Hi, we want a robotic lawn mower under our garden brand. It's for families with up to 800 m² of lawn who don't want to mow at weekends. It lives outdoors from April to October and stays inside our existing boundary wire. It should mow to within 60 mm of a wall on one side, climb 30%, and let the owner set the cut anywhere from 35 to 50 mm. Keep it within 750 x 500 x 270 mm so it fits our carton and gets under garden benches, and under 13 kg so one person can carry it.

It runs on our 20 V, 4 Ah pack (18 V nominal, 118 x 74 x 62 mm, 0.67 kg), drawing 50 W on average for 1.43 hours. Our charging station touches the right flank with two sprung contacts, 80 mm apart and 152 mm above the lawn, 10 N each, at 21 V and 1.5 A. We need IP44 and IEC 60335-2-107. The blades must stand still within 2 seconds when someone lifts the mower or hits stop. It should notice big obstacles before touching them, and feel a bump from any side. Owners must be able to change blades and battery with ordinary hand tools.

We'll sell 20,000 a year at about 900 euros, so it has to leave the factory for 290 or less. The contract maker is a plastics moulder with its own assembly line. They won't build a mould with more than two side slides, and the line people work with screwdrivers, so nothing may need adjusting by feel. Can you sketch me a concept?

The designer's answer:

**What the lawn asks for**

I size the drive at the 13 kg limit. On a 30% slope with a rolling resistance of 0.1, the thrust is 127.5 N x (0.287 + 0.096) = 49 N. With 205 mm wheels, that is 49 x 0.1025 / 2 = 2.5 N m at each of two driven wheels. A bad knock puts three times the mower's weight on one wheel: at 11.9 kg, about 350 N.

The pack holds 18 V x 4 Ah = 72 Wh, which gives 1.44 hours at 50 W. There is almost nothing to spare, so the cutter has to be light and narrow.

**Cutting close to the wall without a wide disc**

A 220 mm cutting circle in the middle of a 441 mm body leaves 110 mm of uncut grass on each side. To leave 60 mm from the middle, the circle would have to be 321 mm, half as wide again, and the pack cannot feed that. I keep 220 mm and move the disc 67 mm to the right. Its edge then runs 177 mm from the centre line, 47 mm inside the flank. The pack goes to the left of the disc, where its 0.67 kg at 88 mm balances the 0.79 kg blade motor at 67 mm.

**Wheels**

Two driven rear wheels steer by their difference in speed. A steered front axle would need an actuator of its own and could not turn on the spot. One central caster would be cheaper, but the support would reach only 86 mm to each side at the disc. Two casters 200 mm apart give 136 mm.

The height limit caps the wheel. The arch stands about 29 mm above the tyre for wall, float and grass, so a 250 mm wheel would bring the mower to about 279 mm.

Each wheel has a 25 W brushless motor with a 90:1 planetary gearbox, rated 2.5 N m and 6 N m at peak. At 35 rpm the mower does 0.38 m/s. The gearbox does not carry the wheel. A 12 mm stainless axle runs in two 6001 bearings in a glass-filled nylon neck, and the gearbox drives its flats with 0.16 mm of play. At 350 N the axle sees 350 x 23 mm / 170 mm³ = 47 MPa at the outer bearing. In the circlip groove, 350 x 19 / 149 x 4 for the notch gives 179 MPa, under the steel's yield of about 205. One neck fits both sides.

Without a brake, a mower stopped on a slope could roll away. At 13 kg and 30%, 127.5 N x 0.287 x 0.1025 / 2 = 1.9 N m pulls at each wheel, or 0.021 N m at its motor. So each motor comes with a brake behind it that a spring closes whenever the drive is off. It holds 0.05 N m, or 4.5 N m at the wheel, and stays below the gearbox's peak. It may draw 1 W while it is held open, and its 13 mm fit into half the 28 mm between the two motors.

The caster arms are bent from 10 mm stainless rod. The nose carries less than half the weight, so I put half that knock, 175 N, on one caster. The leg beside the wheel then sees 175 x 41 / 98 = 73 MPa at its top, against the same yield.

**A shell that is the bumper**

A sprung bar on the nose would miss the flank, which swings outward in a turn. So the whole shell floats on four rubber posts. It gives 9 mm lengthwise and 6 mm sideways, and lifts 8 mm before it takes the chassis along. A magnet over a pair of Hall sensors at each corner tells a push from a lift, and no switch pierces the seal. Two ultrasonic sensors look inward at 30 degrees, so their beams cross just ahead of the nose.

**Blades and their height**

Three small blades swing freely on a nylon disc, so a stone folds a blade back instead of stopping the motor. At 2,800 rpm each pulls outward with 0.0033 kg x 293² x 0.092 m = 26 N. The motor gives 0.2 N m, or 59 W, at its rating.

A third geared motor could set the height, but the 290 euros decide for a dial. The dial turns 270 degrees, and a 20-tooth pinion turns a 50-tooth ring by 108 degrees. The ring's thread lifts the motor carrier by 30 mm. That needs a lead of 100 mm, which is too steep to hold itself, so a sprung detent in the pinion's teeth holds every 2 mm. I estimate 0.19 N m at the dial, or 0.19 x 2.5 x 2π / 0.1 = 30 N along the thread, against about 13 N of cutter weight.

The carrier slides with 0.45 mm of play between two guides 50 mm apart. It tilts by 0.5 degrees at most, 1 mm at the blade tips.

**Keeping the wet out**

The tub is PP-GF30 and the lid ASA, which stands the sun. A hollow silicone arch between them is squeezed from 4 to 3 mm by 13 screws. A dark lid in the sun grows differently from the tub, so its screw holes are slots, up to 1.9 mm longer than wide, and three pins keep it true over the height gear. Bellows close the carrier's guide, lip seals the shafts, and foam gaskets the hatch and console.

**How the pieces are made**

At 20,000 a year nearly all plastic pieces are injection moulded and the rubber ones pressed; the display window is cut from sheet. The tub needs two slides for the wheel necks' seats. The skirt needs two for the charging seat and the tail panel. The height ring's two thread starts do not overlap, so it draws straight without an unscrewing core. Blades, contacts and clamp plate are stamped, the axle is turned, its steel hub is sintered, and the disc's aluminium hub is die cast.

Motors, pack, bearings, shaft seals, rubber posts, ultrasonic sensors, display and all screws but the blades' are bought.

**Leads and the stop key**

Three leads leave the tub for the shell ahead of the disc and the battery, one to each ultrasonic sensor and one to the charging contacts. Clips hold them above the blades, and beyond the clips they hang slack for the float and part at sealed plugs. The blade motor's lead loops over the carrier for its 30 mm of travel.

The red stop key on top carries a magnet over a Hall board. It shorts the blade motor and opens the wheel bridges in hardware, without the processor, and half a second later a timer lets the wheel brakes close. A broken core does the same.

**Assembly and service**

After the sockets and the alarm, the wheel drives and casters go into the tub, then guide ring and bellows, carrier, motor and height ring. With the lid off, the carrier sinks onto its sleeve and parks the ring at 30 mm. The lid goes on with the dial at that stop, so nobody has to time the gears. Disc, guard, wheels, shell and pack follow.

The owner reaches the pack through a hatch with four screws. Each blade has one screw with a hexagon socket.

**Check against the brief**

- Size: met, 644 x 441 x 236 mm; the lifted shell reaches about 235 mm, below the dial.
- Mass: met as drawn, 11.9 kg; the sprung casters, the deeper tail skirt and the bare boards' components must add less than 1 kg.
- Strip at the wall: met with the flank at the wall, 47 mm, or 53 mm with the shell at the end of its side float. Steering that close is to be tested, and I must ask where your wire lies.
- Cutting height: met to within 1 mm, 30 to 60 mm in steps of 2.
- 30% slope: torque not shown; straight uphill, 2.3 N m needed of 2.5 at 11.9 kg rests on an assumed rolling resistance, which has to be measured; turns draw on the 6 N m peak. Parked, each brake holds 4.5 N m where 1.9 is needed. Grip on wet grass is to be tested.
- 800 m²: to be tested. One charge covers 0.376 x 0.22 x 5,150 s = 426 m² without overlap, and three runs fit into twelve hours with charging.
- 1.43 hours at 50 W: to be tested; the pack's nominal 72 Wh leaves less than one percent to spare, and the brakes take 2 W of the 50. The other shares have to be added up.
- Pack and station: sizes met; contacts 80 mm apart at 152 mm. Their tips lie about 7 mm inside the flank's widest line; does your station reach them?
- Boundary wire: a board in the nose senses it; to be tested.
- IP44: to be tested.
- IEC 60335-2-107: missed until a lift by the chassis alone surely stops the blades, as it asks for that too; the rest is to be tested.
- Blades still within 2 seconds: missed for a lift by the chassis alone, until the casters can drop; for the stop key and a lift by the shell, to be tested.
- Obstacles and bumps: missed for low things at the tail; the rest is to be tested. The ultrasonic sensors sit 203 mm up, so low things are found by touch. At the tail the skirt ends 172 mm up and misses what is lower; it must reach further down.
- Blade and battery change: met, with hexagon keys.
- Slides and adjusting: met, two slides at most and no step set by feel; the wheel nuts and rubber posts need a spanner, and the circlips pliers, as well as the screwdriver. Whether the line takes these on, with pressing, welding and heat-set inserts, is still to be asked.
- Cost: not costed; the 290 euros need quotes for parts and assembly before release. The hand dial, the shared neck and caster wheels of two equal halves serve it.
- April to October outdoors: to be tested; horns and comb need UV-stable grades, and the pack's heat in the sun has to be worked out.

Some weak spots stay open. A push of about 42 N from below lifts the cutter over its detent, and the guard has then used an estimated 1.4 of its 3.4 mm gap to the blade screws. If tufts do that in trials, the detent needs a stiffer spring. The rubber posts alone do not stop a full-speed bump within 9 mm; the motors must brake too, or the mower drive slower if wet grass lacks the grip. The gravest is the lift. A mower lifted by its chassis alone is noticed only by tilt and by wheels that run light. Each caster must be sprung to drop when its load comes off, with a Hall sensor there on a sealed lead of its own, and the blades must stop once both are down, since one alone drops in any hollow; a lift at the tail or at one side keeps a caster loaded and has to be tested. Circlips now hold each stem at one height, so a sliding seat, the drop, the spring's force and the sensor's place have to be worked out.

The model that follows doesn't have the sprung casters or the deeper tail skirt yet, and I hold back its release until it does.

design.py (build123d, millimetres) builds the pieces and their assembly, and ends with product, the parts list, where each made piece names the folder of its shop programs. Its other words: bodies: what moves as one, the first standing still; joins: how the copies of a body hold; joints: a tree, each at 0 in the pose drawn; stops: copies that meet at the end of a range; couples: gears, screws, belts and cables; rolls: how it runs on the floor; springs: their two ends; cables: drawn only; order: each copy with the way it comes from, and how far; show: about six seconds of the product at work; along: threaded on before the wire is fixed; slings: cloth or cord fast to two bodies; bends: pressed aside as the other moves; yearly: how many are made in a year; spec: the ratings, loads, sizes and flows of such a product; drives: what moves each axis; tools: tool points with their payload. Part 1 of 4:

FILE: design.py
"""Robotic lawn mower: a sealed chassis on two drive wheels and two casters, an offset blade disc, and a floating shell.

x points forward from the drive axle, y to the left, z up from the lawn.
"""

import math
from functools import cache

from build123d import *


# ---------------------------------------------------------------- axes
WHEEL_R, WHEEL_W, TRACK = 102.5, 46, 346
AXLE_Z = WHEEL_R
CUTTER = (194, -67)
CUT_R, CUT_Z, CUT_TRAVEL = 110, 60, 30
DIAL_X, GEAR_CENTRES, DIAL_TURN = 174, 70, 270
SCALE_GATE = (23, 0)  # between two ticks of the scale ring
DIAL = (DIAL_X, round(CUTTER[1] + math.sqrt(GEAR_CENTRES**2 - (CUTTER[0] - DIAL_X) ** 2), 2))
SWIVELS = [(406, -100), (406, 100)]
CASTER_R, CASTER_W, TRAIL = 40, 48, 20
KEY_PIVOT, KEY_TURN = (1, 213), 5
FLOAT, SIDE_FLOAT, LIFT = 9, 6, 8  # how far the shell gives lengthwise and sideways, and rises before it takes the chassis along

# ---------------------------------------------------------------- mouldings
WALL, CORNER_R = 3.5, 1.5  # the radius lies in the inside corners between walls
GATE_RELIEF = 0.6  # room for a gate's vestige on a face that fits
BOSS_D, PILOT_D, CLEAR_D = 9, 3.3, 4.5  # for 4.2 thread-forming screws
SMALL_BOSS_D, SMALL_PILOT_D, SMALL_CLEAR_D = 6.4, 2.3, 3.2  # for 2.9 thread-forming screws

# ---------------------------------------------------------------- shell
SHELL_GAP, SKIRT_DECK = 0.8, 8
SKIRT_Z, TAIL_Z, SEAM_Z, COMB_TOP = 48, 172, 220, 93
# The hood's top at even steps along x: the crown, the valley on each side of the middle panel (y, z), and the height 170 out.
TOP_X, TOP_STEP = -130, 55
TOP_ROWS = [(226, 68, 225.5, 225), (227, 68, 226.5, 226), (226.5, 68, 226, 226), (224, 68, 223.5, 224), (220.5, 68, 220, 222), (217, 68, 216, 221),
            (214.5, 68, 213.5, 220),
            (211.5, 68, 210, 217), (205.5, 66, 204, 213), (195, 62, 193.5, 204), (179.5, 58, 178, 191), (158, 53, 156.5, 170), (130, 48, 128.5, 141)]
# The flank, station by station: the shoulder crease, the knee, the foot, and the edge of the skirt's ledge.
TAIL_FLANK = [((-100, 46, 226), (-110, 50, 218), (-121, 55, 205), (-121, 55, 196)),
              ((-82, 85, 226), (-89, 93, 218), (-99, 102, 205), (-98, 101, 196)),
              ((-44, 103, 226), (-47, 113, 218), (-52, 118.5, 205), (-52, 116, 196)),
              ((10, 105, 225), (10, 115, 217), (10, 119, 204), (10, 116, 195)),
              ((70, 106, 222), (62, 117, 213), (58, 120.5, 198), (58, 117.5, 186))]
FRONT_FLANK = [((215, -154, 217), (123, -179, 171), (120, -198, 134), (122, -213, 110)),
               ((245, -157, 216), (190, -186, 171), (190, -198, 128), (190, -213, 110)),
               ((285, -157, 214), (268, -186, 171), (268, -197, 124), (268, -213, 110)),
               ((338, -154, 207), (340, -182, 164), (340, -192, 121), (345, -212, 109)),
               ((395, -145, 194), (402, -167, 152), (405, -174, 117), (412, -198, 108)),
               ((440, -124, 179), (447, -140, 141), (452, -146, 112), (462, -162, 104)),
               ((474, -91, 161), (483, -99, 130), (490, -105, 106), (496, -112, 98)),
               ((488, -46, 152), (498, -48, 124), (506, -49, 99), (510, -50, 89)),
               ((491, 0, 151), (501, 0, 122), (510, 0, 93), (520, 0, 80)),
               ((488, 50, 152), (497, 54, 122), (507, 56, 92), (517, 58, 80)),
               ((474, 91, 161), (481, 99, 125), (490, 106, 91), (499, 112, 78)),
               ((440, 123, 179), (445, 138, 132), (452, 148, 89), (462, 160, 75)),
               ((388, 144, 196), (388, 168, 136), (391, 183, 84), (396, 195, 71)),
               ((320, 155, 210), (312, 191, 138), (310, 207, 76), (310, 212, 66)),
               ((258, 158, 217), (235, 199, 139), (230, 214, 70), (230, 216, 62)),
               ((205, 153, 219), (160, 197, 140), (150, 213, 70), (146, 216, 62))]
RIGHT_FACET = ((130, -127, 219), (97, -138, 196), (90, -144, 172), (89, -142, 155))
LEFT_FACET = ((130, 127, 219), (103, 146, 186), (95, 156, 150), (94, 154, 130))
TAIL_MIDDLE = ((-102, 0, 226), (-112, 0, 218), (-122, 0, 205), (-122, 0, 196))
# The hood's lower edge, seen from the side.
RIGHT_HEM = [(52, SEAM_Z, 70), (97, 198, 90), (121, 169, 3), (300, 169, 500), (452, 141, 12), (468, 110, 5)]
LEFT_HEM = [(52, SEAM_Z, 70), (118, 186, 80), (154, 142, 60), (164, 72.5, 12), (299, 72.5, 6), (334, 104, 10), (440, 110, 200)]
BRIM = [(150, -178, 0), (182, -198, 20), (315, -198, 300), (385, -183, 20), (408, -160, 0), (330, -165, 0)]
COLLAR_R, COLLAR_Z, COLLAR_TILT = 84, 222, 3.5
OPENING_R = 73
OPENING = [(-73, -78.5, 46), (150, -78.5, 2), (263, -40, 2), (263, 92, 44), (134, 92, 20), (106, 78.5, 20), (-73, 78.5, 46)]
DECK_OPENING = [(-80, -85, 50), (150, -85, 2), (271, -60, 2), (268, 99, 30), (130, 99, 20), (102, 85, 20), (-80, 85, 50)]
DECK_SLOT = [(316, -52, 14), (472, -48, 14), (472, 48, 14), (316, 52, 14)]
SPRUE, SPRUE_HOLE = (296, 0), 8  # on the bridge between the two openings
HOOD_SCREWS = [(458, -80), (458, 80), (276, -138), (276, 138), (60, -95.5), (60, 95.5), (-20, -95.5), (-20, 95.5)]
WELL_DEPTH = 19
ARCH_RADII = [(80, 119), (114, 122), (134, 129.5), (225, 132.5)]  # y, radius about the axle
ARCH = [(-100, 88, 0), (-50, 106, 0), (160, 106, 0), (160, 202, 0), (119, 202, 0), (111, 191.5, 0), (30, 191.5, 10), (14, 203.5, 10), (-78, 203.5, 6), (-110, 171, 6),
        (-110, 135, 3), (-100, 116, 0)]
ARCH_ROOM = [(-170, 60), (-103, 99), (-88, 110), (-60, 116.3), (170, 116.3), (170, 204.6), (-170, 204.6)]
MOUNTS = [(-64, -130), (-64, 130), (314, -144), (314, 144)]
MOUNT_D, MOUNT_H = 20, 30
MOUNT_AF, MOUNT_PLATE, STUD_L, SPACER_D, SPACER_L, MOUNT_WASHER_T, MOUNT_INSERT = 17, 3, 8, 10, 20, 1.2, (6.4, 9.5)
SENSE_BOSS, SENSE_GAP = 14.4, 3.5  # a magnet's holder, and its height over the lid
TAIL_PANEL, GRIP_X, GRIP_W = (0, 185, 132, 15), -110, 100
DOCK_MAGNETS, DOCK_Z, DOCK_SIZE = [(481, 2, 0), (378, 158, 90), (253, 190, 90)], 92, (14, 8)  # x, y, the way to the wall
COMB_LINE = [(203, -223.6), (260, -223.6), (320, -223.6), (370, -222), (408, -208), (448, -182), (479, -152), (500, -116), (510, -66), (515, -17)]
COMB_DEPTH, COMB_WALL, FIN_FIRST, FIN_PITCH, FINS = 22, 3, -39, 17, 11
COMB_LEAN = 2.3  # how far its face falls back, 3 degrees, as the mould shuts along it between the fins
FIN_WEBS = {8: 431, 9: 405}  # by fin, the x where a web ends that blunts the wedge at its root
FIN_ENDS = {FINS - 1: 403}  # the last fin would run out to a knife edge
COMB_SCREWS = [(251, -197.3), (348, -196.5), (454, -140), (485, -45)]
COMB_GUSSET = 1.7
POD = [(312, 80, 10), (346, 79, 8), (358, 66, 8), (404, 63, 1), (404, 125, 1), (312, 125, 10)]
POD_WINDOW = [(303, 75, 16), (343, 74, 8), (355, 62.5, 8), (426, 57, 4), (427, 86, 30), (406, 128.5, 3), (303, 128.5, 16)]
POD_TOP, POD_SCREWS = 215.5, [(328, 102), (364, 78)]
POD_HOLE = (382, 101)  # for the sensor's lead
SONAR, SONAR_Z, SONAR_AIM, SONAR_EAR = (386, 99), 203, 30, 21  # the two beams cross at twice this angle
HORN_X, HORN_Z, HORN_SEAT, HORN_TIP, HORN_WALL = (198, 278), 152, -195.5, -210, 2.2
CONTACT_W, CONTACT_T, CONTACT_TAIL = 28, 1.5, 19
HORN_PLATE = [(175, 138, 12), (243, 138, 6), (254, 129, 6), (299, 129, 7), (299, 165, 9), (175, 165, 12)]
HORN_SCREWS, HORN_PLAY, HORN_GATE = [226, 250], 0.4, (274, HORN_PLATE[2][1])

# ---------------------------------------------------------------- chassis
FLOOR_Z, RIM_Z, REAR_FLOOR_Z, NOSE_FLOOR_Z, POCKET_Z, TROUGH_Z = 84, 144, 112, 100, 106, 62
FLANGE, SEAL_H = 8, 3
SEAL_LINE, SEAL_W, SEAL_FREE, SEAL_WALL = 1.7, 4, 4, 1  # the line lies so far outside the tub's outline
TUB_SIDE = 124
TUB = [(-92, -90, 20), (-52, -106, 12), (-44, -TUB_SIDE, 6), (84, -TUB_SIDE, 20), (112, -140, 20), (266, -140, 16), (290, -112, 16), (340, -104, 30), (412, -60, 20),
       (412, 60, 20), (340, 104, 30), (290, 112, 16), (274, 150, 20), (116, 150, 20), (96, TUB_SIDE, 16), (-44, TUB_SIDE, 6), (-52, 106, 12), (-92, 90, 20)]
LID_SCREWS = [(-96.5, -93), (-101.5, 0), (-96.5, 93), (62, -133.5), (62, 133.5), (150, -149.5), (150, 159.5), (250, -149.5), (245, 159.5), (353, -107), (353, 107),
              (421.5, -36), (421.5, 36)]
# Three pins in slots hold the lid true over the height gear, and its screw holes are slots that point there: 0.3% for shrinkage and sun
LID_DATUM, LID_PIN_D, LID_GROWTH = (200, 0), 5, 0.003
LID_PINS = [(LID_DATUM[0], -149.5), (LID_DATUM[0], 159.5), (421.5, LID_DATUM[1])]
LID_Z = RIM_Z + SEAL_H
LID_LOW_Z, LID_HIGH_Z, DECK_Z, COVER_Z = 162, 186, 207, 220
SHOULDER_TAIL, SHOULDER_FRONT, SHOULDER_WAIST, SHOULDER_SIDE = -86, 276, 108.5, 134  # the walls that end the shell's float
SHOULDER = [(SHOULDER_TAIL, -80, 26), (-36, -SHOULDER_WAIST, 30), (114, -SHOULDER_WAIST, 20), (150, -SHOULDER_SIDE, 30), (256, -SHOULDER_SIDE, 30),
            (SHOULDER_FRONT, -60, 30), (SHOULDER_FRONT, 110, 24), (250, SHOULDER_SIDE, 20), (136, SHOULDER_SIDE, 20), (110, SHOULDER_WAIST, 20), (-36, SHOULDER_WAIST, 30),
            (SHOULDER_TAIL, 80, 26)]
# A sensor at each corner of the shell: x, y, the lid's height there, and the way that it measures. The magnets' south poles are down
SHELL_SENSORS = [(326, -68, LID_LOW_Z, 0), (326, 68, LID_LOW_Z, 0), (2, -94, LID_HIGH_Z, 90), (2, 94, LID_HIGH_Z, 90)]
DECK = [(-62, -66, 38), (180, -66, 0), (249, -47, 0), (249, 77, 32), (137, 77, 16), (112, 66, 16), (-62, 66, 38)]
COVER_R = 63
HATCH, HATCH_SIZE, HATCH_PITCH = (187, 88), (150, 116), (105, 98)
BAY, BAY_Z, PACK, PACK_KEY = (124, 82), 150, (118, 74, 62), (14, 3)  # the key: its place off the middle, and its depth
HATCH_SCREWS = [(HATCH[0] + i * HATCH_PITCH[0] / 2, HATCH[1] + j * HATCH_PITCH[1] / 2) for i in (-1, 1) for j in (-1, 1)]
PACK_SOCKET, SOCKET_EAR, SOCKET_BOSS = (HATCH[0] - 38, HATCH[1]), 28, 8
GROMMETS = [(322, -76, POCKET_Z), (297, -76, POCKET_Z), (284, 79, POCKET_Z), (-66, 75, REAR_FLOOR_Z)]
LEAD_Z = POCKET_Z - 17
POD_RISE = [(340, 126, LEAD_Z), (366, 124, 128)]  # where the leads climb into the shell
HORN_RISE, IN_LINE_L = [(290, -166, LEAD_Z), (258, -168, 128)], 22
LEAD_D, CORE_D, CORES = 4, 2.2, (-1.6, 1.6)  # the leads that leave the tub: sheathed, or a pair of cores
CHEEK_ENDS, CHEEK_H, CHEEK_T = (16, 23), 21, 2.6  # of a cable clip; the ends are measured from its grommet
CLIP_WEB, CLIP_PINCH = 2.2, 0.15  # the pinch is a share of the cable's diameter
ALARM, ALARM_D, ALARM_BORE, ALARM_Z, ALARM_SEAT = (-66, 66), 50, 44, 66, 5.6
USB = (-72, -16)
SOCKETS = [(*PACK_SOCKET, BAY_Z + WALL), (*USB, REAR_FLOOR_Z + WALL)]
SOCKET_SCREWS = [(x, y + side * SOCKET_EAR, z + SOCKET_BOSS) for x, y, z in SOCKETS for side in (-1, 1)]
MAIN_BOARD, MAIN_SIZE, MAIN_Z = (0, 0), (152, 130), 138
MAIN_HOLES = [(-70, -58), (-70, 24), (68, -58), (68, 58)]
WIRE_BOARD, WIRE_SIZE, WIRE_Z, WIRE_HOLES = (380, 0), (30, 104), 116, [(0, -26), (0, 26)]
HALL_SIZE, HALL_HOLES, HALL_DEPTH, HALL_PITCH = (16, 38), [(0, -14), (0, 14)], 9, 6
# On the main board; only plugs that do the same job are of one kind
PLUGS = {"battery": (64, 40), "thermistor": (56, 32), "blade motor": (62, -44), "blade sensors": (50, -22), "charger": (69, -20), "right sonar": (70, -5),
         "wire": (70, 8), "left sonar": (70, 21), "right front": (60, -5), "rain": (60, 8), "left front": (60, 21), "right rear": (-24, -58), "left rear": (-24, 58),
         "display": (44, 8), "right motor": (4, -56), "left motor": (4, 56), "stop": (-42, 60), "sounder": (-60, 56), "usb": (-44, -58)}
HALL_PLUG, WIRE_PLUG, DISPLAY_PLUG, PLUG_H = (0, 7), (-9, 0), (-35.5, 0), 6
BOARD_T, FOAM_T, FOAM_FITTED, HATCH_COLLAR = 1.6, 3, 2, 6.8
HATCH_SEAT, PACK_TOP = FLOOR_Z - FOAM_FITTED, BAY_Z - FOAM_FITTED
VENT = (370, 0)

# ---------------------------------------------------------------- wheel drive, measured outward from the centre line
GEAR_RATIO = 90
GEARMOTOR_D, GEARMOTOR_FACE, GEARMOTOR_PCD, GEARMOTOR_PILOT = 42, 116, 50, 30
GEARMOTOR_TURNS = (90, 210, 330)
GEARMOTOR_START, BRAKE_D, BRAKE_L = 14, 34, 13  # a brake lies behind each motor, and 2 stay free between the two
NECK_D, NECK_SEAT, NECK_END = 60, 136, 164
GLAND_W, GLAND_LEAD_IN, GLAND_ANGLE = 2.8, 2, 18  # the O-ring's room behind its lead-in, ISO 3601-2
GLAND_END = NECK_SEAT - GLAND_LEAD_IN
NECK_SCREWS = [(i * 33, j * 22) for i in (-1, 1) for j in (-1, 1)]
AXLE_D, AXLE_AF, AXLE_THREAD, AXLE_PLAY = 12, 9, 8, 0.16  # the play is that of the flats in their sockets
AXLE_BEARINGS = (124, 146)
AXLE_START, HUB_START, HUB_END, AXLE_END = 104, 165, 184, 196.5
WASHER_T, DRIVE_HUB_AF, DRIVE_HUB_FLANGE = 2, 17, (22.6, 2.5)
RIM_R, TREAD_R, DRUM_R, LUGS, SPOKES, SPOKE_TURN = 81, 91, 85, 24, 5, 36
CAP_R, COVER_T = 22, 2.4

# ---------------------------------------------------------------- casters
ROD_D, ROD_BEND, ARM_SIDE, ARM_Z = 10, 15, 36, 91
STEM_BEARINGS, WHEEL_BEARING = (109, RIM_Z - 5), 13
CLIP_T, GROOVE_W, GROOVE_D = 1, 1.1, 9.6  # DIN 471 for a 10 shaft

# ---------------------------------------------------------------- cutter and its height gear
DISC_R, DISC_Z, DISC_SEAT, DISC_WALL, PIVOT_R, BLADES = 91, 62, 67, 3, 83, 3
BLADE_L, BLADE_W, BLADE_T = 36, 18, 0.8
HUB_D, HUB_PCD = 45, 33
SHAFT_D, SHAFT_END_D, SHAFT_AF = 10, 8, 6.5  # the motor's shaft, and its stepped end with two flats
MOTOR_D, MOTOR_H, MOTOR_PCD = 57, 72, 44
CARRIER_R, CARRIER_Z, CARRIER_TOP = 34, 88, 199
WELL_R, WELL_Z, SLEEVE_Z = 51, 124, 166.5
GUIDE_D, GUIDE_Z, GUIDE_R = 2 * CARRIER_R + 0.45, 116, 47.5  # the carrier runs in the sleeve's top and the guide ring's foot, and tilts by 0.5 degrees
GUIDE_PCD, GUIDE_PIN_D, GUIDE_PIN_TURN, GUIDE_PIN_SLOT = 82, 3, 45, 1  # the slot is so much longer than wide
RING_R, RING_Z, RING_TOP, THREAD_R, THREAD_T = 43, 150, 195, 37.5, 2.8
MODULE, PINION_TEETH, RING_TEETH, TOOTH_W, TOOTH_LEAD_IN = 2, 20, 50, 8, 1.5
RING_TURN = DIAL_TURN * PINION_TEETH / RING_TEETH
LEAD = CUT_TRAVEL * 360 / RING_TURN
FORK_Z, PEG_D, FORK_GAP, KEY_W, KEY_R = 188, 5, 4.4, 4, CARRIER_R + 2
MESH_ANGLE = math.degrees(math.atan2(DIAL[1] - CUTTER[1], DIAL[0] - CUTTER[0]))
GEAR_Z = RING_TOP - TOOTH_W
SHIELD_Z, GUARD_Z, GUARD_T, GUARD_DEPTH = 76, 54, 3, 7
GUARD_SCREWS = [(-58, -121), (18, -121), (98, -121)]
GUARD_PROPS = [(-79, -87), (87, -80)]  # behind and ahead of the blades
DIAL_R, DIAL_Z, DIAL_TOP, DIAL_RIBS, DIAL_RIB_TURN = 44, 213, 235, 5, 49
SPINDLE_D, SPINDLE_AF = 16, 11
DIAL_STOP_R, DIAL_LUG = 34, (5, 35)  # the lug's two ends, in degrees
DETENT_HOLES, DETENT_TURN, DETENT_T = [(-42, 30), (0, 50)], MESH_ANGLE - 360 / PINION_TEETH - 90, 5  # from the dial's axis, y through the nose
NOSE_Y, NOSE_D, DETENT_SEATS, DETENT_WALL = 25.9, 10, (28, 44), 1.6
RAIN = (232, 0)
RAIN_PINS = [(RAIN[0], RAIN[1] + side * 3.5) for side in (-1, 1)]

# ---------------------------------------------------------------- console
CONSOLE = [(-55, -60, 34), (121, -60, 16), (121, 60, 16), (-55, 60, 34)]
CONSOLE_Z, CONSOLE_WALL, CONSOLE_FOOT = 220, 2.5, DECK_Z + 1.3
CONSOLE_SCREWS = [(20, -50), (20, 50), (110, -50), (110, 50)]
STOP_KEY, STOP_TOP = [(-45, -51, 26), (7, -51, 6), (7, 51, 6), (-45, 51, 26)], 233.5
STOP_SPRING, STOP_MAGNET, STOP_MAGNET_Z = (-24, 0), (-28, 26), DECK_Z + SENSE_GAP
LCD, LCD_SIZE = (82.5, 0), (29, 66)
KEYS = [(56, 29.5, 15), (56, 14, 11), (56, 0, 11), (56, -14, 11), (56, -29.5, 15), (41.5, 22.5, 29), (41.5, 0, 11), (41.5, -14, 11), (41.5, -28, 11)]  # x, y, width
KEY_H, SWITCH_H, POWER_KEY = 11, 5, KEYS[5]
KEYPAD_RIM, KEYPAD_FEET, KEYPAD_FOOT_D, KEYPAD_FOOT_H, KEYPAD_PROUD = 2.2, 22, 1.8, 3, 0.48  # bead and feet each stand so far proud
DISPLAY_BOARD, DISPLAY_SIZE, DISPLAY_Z = (65, 0), (80, 88), 207.4
DISPLAY_HOLES = [(-35, -39), (-35, 39), (35.5, -39.5), (35.5, 39.5)]


# ================================================================ drawing aids
def tan(degrees):
    return math.tan(math.radians(degrees))


def polar(r, degrees, centre=(0, 0)):
    return centre[0] + r * math.cos(math.radians(degrees)), centre[1] + r * math.sin(math.radians(degrees))


def oblong(x, y, length, width, r):
    return [(x + i * length / 2, y + j * width / 2, r) for i, j in ((-1, -1), (1, -1), (1, 1), (-1, 1))]


def handed(corners, side):
    return [(x, side * y, *rest) for x, y, *rest in corners]


def outline(corners, z=0, grow=0):
    """A closed line through corners (x, y, radius), moved outward by grow."""
    points = [Vector(c[0], c[1], z) for c in corners]
    sense = math.copysign(1, sum(a.X * b.Y - b.X * a.Y for a, b in zip(points, points[1:] + points[:1])))
    turns = []
    for k, p in enumerate(points):
        before, after = (p - points[k - 1]).normalized(), (points[(k + 1) % len(points)] - p).normalized()
        out = Vector(before.Y + after.Y, -before.X - after.X) * (sense / (1 + before.dot(after)))
        p, r = p + out * grow, corners[k][2] if len(corners[k]) > 2 else 0
        if not r:
            turns.append((p, None, p))
            continue
        r = max(r + grow * sense * math.copysign(1, before.cross(after).Z), 0.3)
        half = math.acos(before.dot(after)) / 2
        turns.append((p - before * r * math.tan(half), p + (after - before).normalized() * r * (1 / math.cos(half) - 1), p + after * r * math.tan(half)))
    edges = []
    for (start, middle, end), following in zip(turns, turns[1:] + turns[:1]):
        if middle is not None:
            edges.append(Edge.make_three_point_arc(start, middle, end))
        edges.append(Edge.make_line(end, following[0]))
    return Wire(edges)


def tiers(corners, *levels):
    """A solid on one outline through levels (z, grow)."""
    return Solid.make_loft([outline(corners, z, grow) for z, grow in levels], ruled=True)


def prism(corners, z0, z1, draft=1, grow=0):
    """The outline at z0, narrowing by its draft toward z1."""
    if not draft:
        return Solid.extrude(Face(outline(corners, z0, grow)), (0, 0, z1 - z0))
    return tiers(corners, (z0, grow), (z1, grow - abs(z1 - z0) * tan(draft)))


def across(corners, y0, y1, grow=0):
    """A side view (x, z, radius) drawn across the mower."""
    return Plane.XZ * prism(corners, -y0, -y1, 0, grow)


def along(corners, x0, x1):
    """An end view (y, z, radius) drawn along the mower."""
    return Plane.YZ * prism(corners, x0, x1, 0)


def lathe(profile, at=(0, 0)):
    """A profile (r, z, radius) turned about the upright through at."""
    return Pos(*at) * Solid.revolve(Face(Plane.XZ * outline(profile)), 360, Axis.Z)


def post(at, d, z0, z1, draft=0.7):
    """A round post of diameter d at z0, narrowing by its draft toward z1."""
    return lathe([(0, z0), (d / 2, z0), (d / 2 - abs(z1 - z0) * tan(draft), z1), (0, z1)], at[:2])


def rib(a, b, t, z0, z1, draft=0.7):
    """A rib from a to b, t thick at z0."""
    side = Vector(a[1] - b[1], b[0] - a[0]).normalized() * (t / 2)
    return prism([(p[0] + s * side.X, p[1] + s * side.Y) for p, s in ((a, -1), (b, -1), (b, 1), (a, 1))], z0, z1, draft)


def corners(body, where, inside):
    """The inside or the outside corners of a body, of those whose middles lie where asked."""
    beside, found = {}, []
    for face in body.faces():
        for edge in face.edges():
            beside.setdefault(edge, []).append(face)
    for edge, faces in beside.items():
        if len(faces) == 2 and where(spot := edge @ 0.5):
            a, b = (face.normal_at(spot) for face in faces)
            if a.get_angle(b) > 10 and body.is_inside(spot + (a - b).normalized() * 0.1) == inside:
                found.append(edge)
    return found


def coved(body, where, r=CORNER_R):
    """The body with a radius in its inside corners."""
    return body.solid().fillet(r, corners(body.solid(), where, True))


def eased(room, where, r=CORNER_R):
    """A room with a radius on its edges, which become a piece's inside corners."""
    return room.solid().fillet(r, corners(room.solid(), where, False))


def level(*heights):
    return lambda spot: any(abs(spot.Z - z) < 0.01 for z in heights)


def pilot(at, mouth, depth, d=PILOT_D):
    """A cored hole for a thread-forming screw, with its lead-in; a negative depth goes down."""
    way = math.copysign(1, depth)
    return lathe([(0, mouth - way), (d / 2 + 0.5, mouth - way), (d / 2 + 0.5, mouth), (d / 2, mouth + 0.6 * way), (d / 2 - abs(depth) * tan(0.6), mouth + depth),
                  (0, mouth + depth)], at[:2])


def arc_rib(at, r, t, a0, a1, z0, z1, draft=0.7):
    """A rib round at from one angle to another, t thick at z0."""
    wedge = prism([at, polar(2 * r, a0, at), polar(2 * r, a1, at)], z0, z1, draft)
    return (post(at, 2 * r + t, z0, z1, draft) - post(at, 2 * r - t, z0, z1, -draft)) & wedge


def gate_flat(r, z0, z1):
    """What is cut from a round rim of radius r at z0, so that the gate's vestige stays inside the circle."""
    return prism(oblong(r - GATE_RELIEF + 5, 0, 10, r, 0), z0, z1, -1)


def crush_ribs(at, r, floor, mouth, bite=0.2, outward=False):
    """Six ribs with a lead-in on a seat or a spigot; each bites into what is pressed on at radius r."""
    way = math.copysign(1, mouth - floor)
    profile = [(0, floor - 0.3 * way), (0.82, floor - 0.3 * way), (0.82 - abs(mouth - floor) * tan(0.55), mouth - 1.6 * way), (0.4, mouth - 0.8 * way),
               (0, mouth - 0.8 * way)]
    return [lathe(profile, polar(r + (bite - 0.8) * (1 if outward else -1), a, at)) for a in range(15, 360, 60)]


def gear_outline(teeth, turn=0, backlash=0.3):
    """Involute teeth of 20 degrees, the first one pointing along turn."""
    pitch = MODULE * teeth / 2
    base, root, tip = pitch * math.cos(math.radians(20)), pitch - 1.25 * MODULE, pitch + MODULE
    involute = lambda r: math.degrees(math.tan(a := math.acos(min(base / r, 1))) - a)
    half = lambda r: math.degrees((math.pi * MODULE - backlash) / 4 / pitch) + involute(pitch) - involute(r)
    low, edges = max(base, root), []
    for k in range(teeth):
        a = turn + 360 * k / teeth
        flanks = [[polar(r, a + s * half(r)) for r in (low, (low + tip) / 2, tip)] for s in (-1, 1)]
        feet = [polar(root, b) for b in (a - half(low), a + half(low), a + 360 / teeth - half(low))]
        edges += [Edge.make_three_point_arc(*flank) for flank in flanks] + [Edge.make_line(flanks[0][2], flanks[1][2]), Edge.make_line(feet[1], feet[2])]
        if low > root:
            edges += [Edge.make_line(foot, flank[0]) for foot, flank in zip(feet, flanks)]
    return Face(Wire(edges))


def gear(teeth, turn, face, end):
    """Teeth from one face to the other end, where they taper to find their gaps."""
    full, lead_in = gear_outline(teeth, turn), math.copysign(TOOTH_LEAD_IN, end - face)
    narrow = scale(gear_outline(teeth, turn, 1.1), 1 - 2 / (MODULE * teeth), about=(0, 0, 0), mode=Mode.PRIVATE).face()
    taper = Solid.make_loft([Pos(Z=end - lead_in) * full.outer_wire(), Pos(Z=end) * narrow.outer_wire()], ruled=True)
    return Solid.extrude(Pos(Z=face) * full, (0, 0, end - lead_in - face)) + taper


# ================================================================ the shell's skin
@cache
def hood_top(drop=0):
    """All that lies under the hood's top, lowered by drop."""
    sections = []
    for k, (crown, y, valley, wing) in enumerate(TOP_ROWS):
        before, after = max(k - 1, 0), min(k + 1, len(TOP_ROWS) - 1)
        down = drop * math.hypot(1, (TOP_ROWS[after][0] - TOP_ROWS[before][0]) / (TOP_STEP * (after - before)))
        x, edge = TOP_X + k * TOP_STEP, valley + (wing - valley) * (240 - y) / (170 - y) - down
        rim = [(x, y, valley - down), (x, 240, edge), (x, 240, 10), (x, -240, 10), (x, -240, edge), (x, -y, valley - down)]
        sections.append(Wire([Edge.make_spline([rim[-1], (x, 0, crown - down), rim[0]]), *(Edge.make_line(a, b) for a, b in zip(rim, rim[1:]))]))
    return Solid.make_loft(sections)


@cache
def top_z(x, y):
    """The height of the hood's top over a place."""
    return round(max(p.Z for p, _ in hood_top().find_intersection_points(Axis((x, y, 0), (0, 0, 1)))) * 2) / 2


def flank_stations():
    """Anticlockwise from the right flank's rear corner."""
    right_tail = [tuple(handed(station, -1)) for station in TAIL_FLANK]
    return [[Vector(p) for p in station] for station in (*FRONT_FLANK, LEFT_FACET, *TAIL_FLANK[::-1], TAIL_MIDDLE, *right_tail, RIGHT_FACET)]


def inward(stations, t):
    """The same flank, t further in."""
    moved, corners = [], (0, len(FRONT_FLANK) - 1)
    for k, station in enumerate(stations):
        before, after, row = stations[k - 1], stations[(k + 1) % len(stations)], []
        for j, p in enumerate(station):
            ways = [(p - before[j]).normalized(), (after[j] - p).normalized()]
            ways = ways if k in corners else [ways[0] + ways[1]]
            normals = [way.cross(station[i + 1] - station[i]).normalized() for way in ways for i in (j - 1, j) if 0 <= i < len(station) - 1]
            mean = sum(normals, Vector()).normalized()
            row.append(p + mean * (t * len(normals) / sum(mean.dot(n) for n in normals)))
        moved.append(row)
    return moved


def flank_body(stations):
    """The solid inside a flank, run on above its crease and below its last line."""
    guide = [station[1] + station[2] for station in flank_stations()]
    run = [0]
    for a, b in zip(guide, guide[1:] + guide[:1]):
        run.append(run[-1] + (b - a).length / 2)
    rows = []
    for k, station in enumerate(stations):
        over = station[0] + (station[0] - station[1]) * 0.4
        way = ((station[-1] - stations[k - 1][-1]).normalized() + (stations[(k + 1) % len(stations)][-1] - station[-1]).normalized())
        lean = tan(5.4) if k < 4 else tan(2)
        foot = station[-1] + Vector(way.Y, -way.X).normalized() * (station[-1].Z - 30) * lean
        rows.append([Vector(over.X, over.Y, 260), over, *station[1:], Vector(foot.X, foot.Y, 30)])
    corner, wires = len(FRONT_FLANK) - 1, []
    for ring in zip(*rows):
        ring = [*ring, ring[0]]
        wires.append(Wire([Edge.make_spline(ring[:corner + 1], parameters=run[:corner + 1]), Edge.make_spline(ring[corner:], parameters=run[corner:])]))
    return Solid.make_loft(wires, ruled=True)


def hood_body(t):
    return flank_body(inward([s[:3] for s in flank_stations()], t)) & hood_top(t)


def skirt_body(t):
    stations = flank_stations()
    under = inward([s[:3] for s in stations], WALL + SHELL_GAP)
    return flank_body(inward([[*u, s[3]] for u, s in zip(under, stations)], t)) & hood_top(SKIRT_DECK + t)


def hem(line, y0, y1):
    """What lies under the hood's lower edge on one side."""
    return across([(-150, 0), (-150, SEAM_Z), *line, (560, line[-1][1]), (560, 0)], y0, y1)


def collar(t):
    deep = 40 + t / 3
    return Pos(*CUTTER, COLLAR_Z) * Rot(Y=COLLAR_TILT) * lathe([(0, -deep), (COLLAR_R + deep * tan(24) - t * 1.1, -deep), (COLLAR_R - t * 0.7, -t, 3), (0, -t)])


def console_opening(z0, z1, draft, grow):
    return prism(OPENING, z0, z1, draft, grow).fuse(post(CUTTER, 2 * (OPENING_R + grow), z0, z1, draft))


def well_z(at):
    return top_z(*at) - WELL_DEPTH


@cache
def make_hood():
    with BuildPart() as room:
        add([hood_body(WALL), collar(WALL)])
        add([hem(RIGHT_HEM, -250, -20), hem(LEFT_HEM, -25, 250)])
        # the lip round the console, and the screw bosses
        lip = console_opening(196, 240, -1, 2.6) - across([(-100, 0), (300, 0), (300, 198), (-100, 215)], -250, 250)
        add([lip, *(post(at, BOSS_D, well_z(at), 240, -0.7) - pilot(at, well_z(at), 14.5) for at in HOOD_SCREWS)], mode=Mode.SUBTRACT)
    with BuildPart() as hood:
        # the brim stands over the charging horns
        brim = prism(BRIM, 130, 180, 2, 1.2) & across([(100, 130), (452, 130), (452, 144.3), (300, 172.3, 503), (100, 172.3)], -250, 0)
        add([hood_body(0), collar(0), brim])
        add(room.part, mode=Mode.SUBTRACT)
        add([console_opening(190, 240, -1.5, -0.4), *(prism(handed(POD_WINDOW, side), 160, 230, -1.5, -1) for side in (-1, 1))], mode=Mode.SUBTRACT)
    return hood.part


def arch(side, t):
    """All that lies under a wheel arch, t below its top."""
    sections = []
    for y, r in ARCH_RADII:
        spot = lambda a: Vector(polar(r - t, a)[0], side * y, AXLE_Z + polar(r - t, a)[1])
        foot = [Vector(spot(a).X + way * (spot(a).Z - 20) * tan(12), side * y, 20) for a, way in ((12, 1), (168, -1))]
        rim = [spot(168), foot[1], foot[0], spot(12)]
        sections.append(Wire([Edge.make_three_point_arc(spot(12), spot(90), spot(168)), *(Edge.make_line(a, b) for a, b in zip(rim, rim[1:]))]))
    return Solid.make_loft(sections, ruled=True)


@cache
def comb_line():
    return Edge.make_spline(COMB_LINE)


def comb_band(*levels, start=0.0):
    """A band along the comb through levels: z, and how far its two sides lie behind the comb's face."""
    spots = [(comb_line() @ u, comb_line() % u) for u in (start + (1 - start) * k / 24 for k in range(25))]
    wires = []
    for z, *depths in levels:
        front, back = (Edge.make_spline([(p.X - way.Y * d, p.Y + way.X * d, z) for p, way in spots], parameters=list(range(25))) for d in depths)
        wires.append(Wire([front, Edge.make_line(front @ 1, back @ 1), back, Edge.make_line(back @ 0, front @ 0)]))
    return Solid.make_loft(wires, ruled=True)


def comb_notch(gap):
    """The piece of the skirt's wall that the comb stands in for; its ends lean by 4 degrees, as the mould shuts along them."""
    return across([(201.5 - gap, 20), (560, 20), (560, COMB_TOP), (233 - gap / 3, COMB_TOP), (205.2 - gap, 73 + gap / 2)], -250, 0) & prism(
        [(150, -270), (580, -270), (580, -13.5 + gap), (150, -13.5 + gap)], 20, 120, 4)


def skirt_sole():
    """What is cut from under the skirt and from round the wheels; the right flap stays, and laps over its wheel."""
    sole = across([(-150, 0), (560, 0), (560, 60), (500, 59), (370, SKIRT_Z), (106, SKIRT_Z), (99, TAIL_Z), (-150, TAIL_Z)], -250, 250)
    return sole - across([(55, SKIRT_Z), (110, SKIRT_Z), (110, 160), (55, 160)], -260, -204)


def horn_frame(t):
    """The bulge in the right flank that the charging horns stand on."""
    return prism(oblong(237, -170, 134 - 2 * t, 57 - 2 * t, 6 - t), 100 - t, 166.7 - t, 1)


def right_flap(t, side_view):
    """The flat flank between the wheel and the comb, with its lip."""
    return along([(-223.8 + t, 40), (-223.2 + t, 63 - t / 2), (-218 + t, 68 - t / 2), (-209.2 + t, 161), (-180 + t, 161), (-180 + t, 40)], 40, 350) & across(side_view,
            -250, -170)


def left_flap(t, side_view):
    return along([(217.7 - t, 40), (217.1 - t, 63 - t / 4), (214.3 - t, 70 - t / 4), (209.2 - t, 95), (190 - t, 95), (190 - t, 40)], 80, 170) & across(side_view, 180,
            250)


SHELL_MAGNETS = [(x, y, z + SENSE_GAP) for x, y, z, _ in SHELL_SENSORS]


def mount_socket(at):
    """A boss for the buffer's insert, tied by three webs to a tube."""
    seat, (insert_d, insert_l) = RIM_Z + MOUNT_H, MOUNT_INSERT
    tube = post(at, MOUNT_D + 4, seat, 240, -0.55) - post(at, MOUNT_D + 0.6, seat - 1, 241, 0.55)
    webs = [rib(at, polar(MOUNT_D / 2 + 1, a, at), 1.6, seat, 240, -0.55) for a in (30, 150, 270)]
    hole = lathe([(0, seat), (insert_d / 2, seat), (insert_d / 2, seat + insert_l + 1), (2.7, seat + insert_l + 1), (2.1, 241), (0, 241)], at)
    return tube + [post(at, 11, seat, 240, -0.55), *webs] - hole


def float_stops():
    """Ribs that meet the lid's shoulder at the end of the float; those in the tail also carry the inner wall of the grip that the mower is lifted by."""
    lean = 0.55  # of the shoulder, at the ribs' foot
    front, tail, side_y = SHOULDER_FRONT - lean + FLOAT, SHOULDER_TAIL + lean - FLOAT, SHOULDER_SIDE - lean + SIDE_FLOAT
    lines = [((front + 0.8, -50), (front + 0.8, 50)), *(((front + 0.7, y), (312, y)) for y in (-45, -16, 16, 45))]
    lines += [((GRIP_X, -GRIP_W / 2), (GRIP_X, GRIP_W / 2)), *(((-130, y), (GRIP_X, y)) for y in (-17, 17))]
    for side in (-1, 1):
        lines += [((-130, side * GRIP_W / 2), (tail, side * GRIP_W / 2)), ((234, side * side_y), (234, side * 215))]
    return [rib(*line, 1.6, TAIL_Z, 240, -0.55) for line in lines]

@cache
def skirt_blank():
    wells = HOOD_SCREWS + [(x, side * y) for x, y in POD_SCREWS for side in (-1, 1)]
    with BuildPart() as room:
        inboard = lambda spot: spot.Z > 150 and abs(spot.Y) < 118
        add([skirt_body(WALL), horn_frame(WALL), *(eased(arch(side, WALL) & prism(handed(ARCH_ROOM, side), 10, 240, 0.7, 2.3), inboard) for side in (-1, 1))])
        relief, relief_z = [(-94, 92), (70, 92), (70, 113.3), (-60, 113.3), (-87, 107), (-94, 101.6)], 212.4
        add([arch(side, WALL + 0.4) & eased(prism(handed(relief, side), 160, relief_z, 0.7), level(relief_z)) for side in (-1, 1)])
        add([right_flap(WALL, [(50, 30), (336.5, 30), (334.5, 105.5), (134.3, 105.5), (117, 154.6), (50, 154.6)]),
             left_flap(WALL, [(90, 30), (155, 30), (148.6, 82.5), (134, 82.5), (131, 92), (90, 92)])])
        # behind the horns' seat; wells for the hood's and the pods' screws; sockets for the mounts; holders for the magnets
        inside = [along([(-205, 110), (HORN_SEAT + 2.2, 110), (HORN_SEAT + 3.2, 175), (-205, 175)], 160, 310)
                  & across([(171, 134.8), (243, 134.8), (254, 125.8), (303, 125.8), (304, 172), (170, 172)], -210, -180)]
        inside += [post(at, BOSS_D + 6.4, well_z(at) - WALL, 240, -1) for at in wells]
        inside += [mount_socket(at) for at in MOUNTS] + float_stops()
        for *at, z in SHELL_MAGNETS:
            inside += [post(at, SENSE_BOSS, z, 240, -0.7) - post(at, 10.1, z - 1, z + 3, 0) - post(at, 9.4, z, 241, 1)]
        inside += [post(at, 7.2, COMB_TOP - 1, 180, -0.55) for at in COMB_SCREWS]
        # a gusset ties the comb's tall front boss to the nose
        inside += [rib(COMB_SCREWS[-1], (530, COMB_SCREWS[-1][1]), COMB_GUSSET, COMB_TOP - 1, 180, -0.55)]
        inside += [rib((45, side * 115.1), (98, side * 115.1), 2.2, TAIL_Z - 2, 240, -0.55) for side in (-1, 1)]
        # ribs behind the nose's lip and the two flaps
        inside += [rib((508, y), (530, y), 1.7, 63, 90, -0.55) for y in (-6, 2, 10)]
        inside += [rib((x, -212), (x, -230), 1.7, SKIRT_Z + 4, 104, -0.55) for x in range(110, 200, 20)]
        inside += [rib((x, 209), (x, 225), 1.7, SKIRT_Z + 4, 81, -0.55) for x in (112, 124, 136)]
        for x, y, turn in DOCK_MAGNETS:
            gap, reach = (DOCK_SIZE[0], DOCK_SIZE[1] / 2) if turn == 0 else (DOCK_SIZE[1], DOCK_SIZE[0] / 2)
            ribs = [rib((-reach - 2, side * (gap / 2 + 0.5)), (50, side * (gap / 2 + 0.5)), 1.4, DOCK_Z, 200, -0.55) for side in (-1, 1)]
            ribs += [rib((-reach - 2.4, -12), (-reach - 2.4, 12), 1.2, DOCK_Z, 200, -0.55)]
            seat = prism(oblong(0, 0, 2 * reach + 2, gap + 0.2, 0), DOCK_Z - 1, DOCK_Z + 3, 0)
            inside += [Pos(x, y) * Rot(Z=turn) * (cheek - seat) for cheek in ribs]
        add(inside, mode=Mode.SUBTRACT)
    with BuildPart() as skirt:
        under_hood = along([(-113.8, SEAM_Z - 3.4), (113.8, SEAM_Z - 3.4), (114.4, 240), (-114.4, 240)], -150, 200)
        add([skirt_body(0), horn_frame(0), *((arch(side, 0) & prism(handed(ARCH, side), 10, 240, 0.7, 2.3)) - under_hood for side in (-1, 1))])
        add([right_flap(0, [(62.5, 40), (340, 40), (338, 109), (137, 109, 4), (122.4, 153), (68, 135, 5)]),
             left_flap(0, [(100, 40), (158, 40), (152, 86), (110, 86, 4), (101, 70, 4)])])
        add([room.part, skirt_sole()], mode=Mode.SUBTRACT)
        holes = [post(at, BOSS_D + 1, well_z(at), 240, -1) + post(at, CLEAR_D, well_z(at) + 1, well_z(at) - WALL - 1) for at in wells]
        holes += [pilot(at, COMB_TOP, depth, 2.8) for at, depth in zip(COMB_SCREWS, (25, 19, 14.5, 12))] + [post(COMB_SCREWS[-1], 3.8, COMB_TOP + 15, 180, -0.7)]
        holes += [post((POD_HOLE[0], side * POD_HOLE[1]), 14, 170, 220, -1) for side in (-1, 1)]
        add([comb_notch(0.4), *(prism(opening, 135, 240, -1, -1) for opening in (DECK_OPENING, DECK_SLOT)), post(CUTTER, 2 * OPENING_R + 15, 180, 240, -1), *holes],
            mode=Mode.SUBTRACT)
    return skirt.part


def horn_pocket():
    """The seat of the charging horns with its holes, drawn out to the right."""
    with BuildPart() as pocket:
        add(prism(HORN_PLATE, -HORN_SEAT, 320, -1, HORN_PLAY))
        add(prism(oblong(*HORN_GATE, 10, 2 * (HORN_PLAY + GATE_RELIEF), 0), -HORN_SEAT, 320, -1))  # under the plate
        add([prism(oblong(x, HORN_Z, 14, 9, 4), 200, 186, 1) for x in HORN_X])
        add([post((x, HORN_Z), SMALL_CLEAR_D + 0.2, 200, 186) for x in HORN_SCREWS])
    return Plane.XZ * pocket.part


def tail_panel():
    """The shallow field for the warning signs, drawn out to the rear."""
    return Plane.YZ * prism(oblong(*TAIL_PANEL, 2), -112, -200, -1) - skirt_body(0.8)


@cache
def make_skirt():
    with BuildPart() as skirt:
        add(skirt_blank())
        add([horn_pocket(), tail_panel(), post(SPRUE, SPRUE_HOLE, 180, 240, 0)], mode=Mode.SUBTRACT)
    return skirt.part


@cache
def make_comb():
    low, deep, t = SKIRT_Z - 2, COMB_DEPTH, COMB_WALL
    ends = lambda t: across([(203 + t, 40), (560, 40), (560, 100), (243.5 + t / 2, 100), (205.3 + t, 73 - t / 2)], -250, 0) & along(
        [(-250, 40), (-16.4 - t, 40), (-19 - t, 81 - t / 2), (-44 - t / 2, 99), (-250, 99)], 190, 570)
    with BuildPart() as channel:
        add(comb_band((low - 1, t, deep - t + 0.6), (COMB_TOP - 5.7, t + COMB_LEAN + 0.1, deep - t - 0.1), (COMB_TOP - t, 6.6, deep - t - 0.2)) & ends(t))
        # the comb's wall is left out between the fins
        add(comb_band((low - 1.5, -4, 8), (COMB_TOP - 8, -4, 8), start=0.25) & prism([(366, -250), (560, -250), (560, -23), (366, -23)], 40, 90, 2))
        fins = [rib((360, FIN_FIRST - k * FIN_PITCH), (FIN_ENDS.get(k, 530), FIN_FIRST - k * FIN_PITCH), 3, COMB_TOP, 40, 0.6) for k in range(FINS)]
        fins += [prism(oblong(x - 6, FIN_FIRST - k * FIN_PITCH + 4, 12, 9, 0), COMB_TOP, 40, 2) for k, x in FIN_WEBS.items()]
        add(fins + [rib((x - 8, -226), (x + 8, -200), 2.6, COMB_TOP, 56, 0.8) for x in range(249, 352, FIN_PITCH)], mode=Mode.SUBTRACT)
    with BuildPart() as comb:
        add(comb_band((low, 0, deep - 1), (COMB_TOP - 4.5, COMB_LEAN, deep - 0.15), (COMB_TOP, 5.4, deep)) & ends(0))
        add([post(at, 17, COMB_TOP, COMB_TOP - t, 2) for at in COMB_SCREWS])
        add([channel.part, skirt_sole(), *(post(at, 3.8, COMB_TOP - 4, COMB_TOP + 1, 0) for at in COMB_SCREWS)], mode=Mode.SUBTRACT)
    return comb.part


def pod_body(t):
    stretched = [(x + 20 * (x > 400), y, r) for x, y, r in POD]
    return tiers(stretched, (168, 3.5 - t), (POD_TOP - 9 - t / 3, -1 - t), (POD_TOP - 3 - t * 0.6, -3.5 - t * 0.8), (POD_TOP - t, -8.5 - t / 3))


def sonar_ear(side):
    x, y = polar(-SONAR_EAR, -SONAR_AIM, SONAR)
    return x, side * y


@cache
def make_left_pod():
    nose = lambda t: across([(290, 160), (406 - t, 160), (404 - t, 230), (290, 230)], 40, 150)
    with BuildPart() as room:
        add([eased(pod_body(2.4) & nose(2.4), lambda spot: spot.X > 400 and spot.Z > 170, 1), prism(oblong(365, 100, 72, 17, 1), POD_TOP - 4, POD_TOP + 0.1, 3), hood_top(SKIRT_DECK - 0.4)])
        add(prism(oblong(404, 93, 18, 38, 0), 165, POD_TOP - 4.6, 3.2))  # the mouth
        bosses = [post(at, 8.4, well_z(at), 230, -0.7) - pilot(at, well_z(at), POD_TOP - 2.6 - well_z(at)) for at in POD_SCREWS]
        # two ribs beside the sensor's ear keep its aim
        bosses += [Pos(*sonar_ear(1)) * Rot(Z=-SONAR_AIM) * rib((-1, side * 5.45), (6.5, side * 5.45), 1.6, SONAR_Z, 230, -0.7) for side in (-1, 1)]
        add([*bosses, post(sonar_ear(1), SMALL_BOSS_D, SONAR_Z + 2, 230, -0.7) - pilot(sonar_ear(1), SONAR_Z + 2, 9, SMALL_PILOT_D)], mode=Mode.SUBTRACT)
    with BuildPart() as pod:
        # three ribs, the strip along the top, and the fin that parts the two beams
        grooves = [prism(oblong(x, 95, 1.4, 100, 0), 193, 230, -1) for x in (366.5, 377.5)]
        ribs = (pod_body(-0.9) & prism(oblong(373.5, 95, 29.4, 90, 0), 160, 230, 1)) - grooves
        add([pod_body(0), ribs, prism(oblong(372, 100, 94, 23, 2), POD_TOP - 3, POD_TOP + 2.5, 3)])
        add(nose(0), mode=Mode.INTERSECT)
        add(rib((402, 68), (426, 62), 3.6, 166, 214, 1) & across([(395, 160), (424, 160), (423, 182), (405, 198), (395, 198)], 40, 90))
        add(room.part, mode=Mode.SUBTRACT)
    return pod.part


def make_right_pod():
    with BuildPart() as pod:
        add(mirror(make_left_pod(), Plane.XZ, mode=Mode.PRIVATE))
    return pod.part


@cache
def make_horns():
    """Drawn as seen from the right, z outward from its seat."""
    tip, middle = HORN_SEAT - HORN_TIP, sum(HORN_X) / 2
    with BuildPart() as room:
        add([prism(oblong(middle, HORN_Z, 56, 6, 1), -1, 7.2, 8),
             *(tiers(oblong(x, HORN_Z, 40, 18, 8.5), (-1, -2), (tip - 3.4, -3.7), (tip - HORN_WALL, -4.6)) for x in HORN_X)])
        add([post((x, HORN_Z), SMALL_BOSS_D + 0.6, -2, 9, -0.7) for x in HORN_SCREWS], mode=Mode.SUBTRACT)
    with BuildPart() as horns:
        add([prism(HORN_PLATE, 0, 2.4), prism(oblong(middle, HORN_Z, 52, 10, 2), 2, 9.4, 8),
             *(tiers(oblong(x, HORN_Z, 40, 18, 8.5), (2, 0), (tip - 2.5, -1.6), (tip, -3.8)) for x in HORN_X)])
        add([room.part, *(prism(oblong(x, HORN_Z, CONTACT_W - 0.2, CONTACT_T, 0), tip - 3, tip + 1, 0) for x in HORN_X), *(pilot((x, HORN_Z), 0, 7.6, SMALL_PILOT_D)
                for x in HORN_SCREWS)], mode=Mode.SUBTRACT)
    return horns.part


CONTACT_BODY = HORN_SEAT - HORN_TIP - HORN_WALL - 0.1
HALF_CONTACT = [(3.6, -CONTACT_TAIL, 1.5), (3.6, -CONTACT_BODY, 0.8), (CONTACT_W / 2 + 1.2, -CONTACT_BODY, 0.8), (CONTACT_W / 2 + 1.2, 0, 0), (CONTACT_W / 2, 0, 0),
                (CONTACT_W / 2, 8.5, 3)]
CONTACT = HALF_CONTACT + [(-x, y, r) for x, y, r in HALF_CONTACT[::-1]]
CONTACT_EYE = ((0, -15.5), 2)


def make_contact():
    """Its body is caught between the horn's tip and the skirt, which takes the station's push; the lead is soldered in the eye."""
    with BuildPart() as contact:
        add(prism(CONTACT, 0, CONTACT_T, 0))
        with Locations(CONTACT_EYE[0]):
            Hole(CONTACT_EYE[1] / 2)
    return contact.part


# ================================================================ chassis
GUIDE_SCREWS, GUIDE_PINS = ([polar(GUIDE_PCD / 2, a) for a in turns] for turns in (range(30, 360, 60), (GUIDE_PIN_TURN, GUIDE_PIN_TURN + 180)))  # from the cutter's axis


def shifted(places, origin):
    return [(origin[0] + x, origin[1] + y) for x, y in places]


def tub_body(t):
    """The tub's outside, or with t the room in it."""
    floor = [(-110, 160), (-110, REAR_FLOOR_Z), (-46, REAR_FLOOR_Z, 5), (-42, TROUGH_Z, 14), (39, TROUGH_Z, 14), (44, FLOOR_Z, 5), (272, FLOOR_Z, 30),
             (335, NOSE_FLOOR_Z, 30), (430, NOSE_FLOOR_Z), (430, 160)]
    with BuildPart() as body:
        add(across(floor, -170, 170, -t))
        add([tiers(oblong(42, side * 110, 90, 66, 12), (FLOOR_Z + 6, -t), (TROUGH_Z + 6 + t / 2, -1.5 - t), (TROUGH_Z + t, -6 - t / 2)) for side in (-1, 1)])
        add(prism(TUB, RIM_Z + t, 50, 1.2, t * tan(1.2) - t), mode=Mode.INTERSECT)
    # pockets for the shell's leads
    pockets = [eased(prism(oblong(x, side * 110, 66, 112, 12), 60, POCKET_Z + t, 2, t + 1), level(POCKET_Z + t), 2.5 + t) for x, side in ((306, -1), (303, 1))]
    if not t:
        return body.part - pockets
    return eased(eased(body.part, lambda spot: spot.Z < RIM_Z) - pockets, lambda spot: spot.Z < RIM_Z, 1.2)


def tub_dents(t):
    """The cutter's well, the battery's bay and three dents that stiffen the floor."""
    well, *dents = (post(CUTTER, 2 * (WELL_R + t) + 2, 70, WELL_Z + t, 1), prism(oblong(*HATCH, *BAY, 10), 70, BAY_Z + t, 1, t + 1.4), post((99, 97), 16 + 2 * t, 78, 98 + t, 2),
                    prism(oblong(50, 100, 34, 15, 7), 60, 80 + t, 2, t), prism(oblong(1, 0, 11, 14, 3), 60, 70 + t, 6, t))
    roofs = [CORNER_R + t / 2] + [CORNER_R + t] * len(dents)  # the height ring's seat stands on the well
    return [dent.fillet(r, dent.faces().sort_by(Axis.Z)[-1].edges()) for dent, r in zip((well, *dents), roofs)]


def pack_guides():
    """Eight ribs hold the pack within 0.3 before it meets its socket; a ninth is its key, and stops a pack that is turned round."""
    x, y = PACK[0] / 2 + 0.1, PACK[1] / 2 + 0.1
    lines = [line for i in (-1, 1) for j in (-1, 1) for line in (((i * 36, j * y), (i * 36, j * 48)), ((i * x, j * 18), (i * 70, j * 18)))]
    lines += [((PACK_KEY[0], PACK_KEY[1] - y), (PACK_KEY[0], -48))]
    lead_in = tiers(oblong(*HATCH, *PACK[:2], 9), (FLOOR_Z - 1, 8), (FLOOR_Z + 17, -4))
    return [rib(*shifted(line, HATCH), 3, BAY_Z + 1, FLOOR_Z, 0.55) - lead_in for line in lines]


def mount_ear(x, y):
    """With a rim, a drain hole, and the boss that the buffer's spacer slides in."""
    fore, side, r, foot = math.copysign(1, x), math.copysign(1, y), SPACER_D / 2, RIM_Z - SPACER_L + LIFT
    edge = [(x + fore * dx, y + side * dy, corner) for dx, dy, corner in ((17, -44, 0), (17, 15, 15), (-17, 15, 15), (-30, -44, 0))]
    ear = prism(edge, RIM_Z, foot) - prism(edge, RIM_Z - WALL, foot - 1, -1, -2.9) + post((x, y), SPACER_D + 6.6, RIM_Z, foot)
    ear = coved(ear, level(RIM_Z - WALL))
    bore = lathe([(0, foot), (r + 0.25, foot), (r + 0.14, RIM_Z - 0.6), (r + 0.7, RIM_Z), (0, RIM_Z)], (x, y))
    return ear - [bore, post((x - 8, y - side * 14), 4, foot, RIM_Z + 1, 1)]


def cable_clip(grommet, toward, d, cores=(0,)):
    """Two cheeks beside a lead, on its way from its grommet."""
    place = Pos(*grommet[:2]) * Rot(Z=math.degrees(math.atan2(toward[1] - grommet[1], toward[0] - grommet[0])))
    middle, half, jaw, root, tip = sum(CHEEK_ENDS) / 2, max(cores) + (d + CHEEK_T) / 2, d * (1 - CLIP_PINCH) / 2, POCKET_Z + 1, POCKET_Z - CHEEK_H
    cheeks = [rib(*((x, side * half) for x in CHEEK_ENDS), CHEEK_T, root, tip) for side in (-1, 1)]
    # a web between them pinches each cable in a slot of its own, behind a lead-in
    flank = [(jaw + 0.4, tip - 0.5, 0), (jaw + 0.04, tip + 1, 0), (jaw - 0.02, LEAD_Z + d - jaw, 0.8)]
    slots = [along([(y + side * w, z, r) for side in (-1, 1) for w, z, r in flank[::side]], *CHEEK_ENDS) for y in cores]
    return [place * wall for wall in (*cheeks, rib((middle, -half), (middle, half), CLIP_WEB, root, tip) - slots)]


def guide_pin_holes():
    """A round hole sets the guide ring's place; the second pin stands in a slot that points there, and only clocks it."""
    d, (near, far) = GUIDE_PIN_D + 0.06, GUIDE_PINS
    with BuildPart() as holes:
        with BuildSketch(Plane.XY.offset(WELL_Z - 1)):
            with Locations(near):
                Circle(d / 2)
            with Locations(far):
                SlotOverall(d + GUIDE_PIN_SLOT, d, rotation=GUIDE_PIN_TURN)
        extrude(amount=WALL + 1)
    return holes.solids()


def hatch_edge(grow):
    return oblong(*HATCH, HATCH_SIZE[0] + 2 * grow, HATCH_SIZE[1] + 2 * grow, 14 + grow)
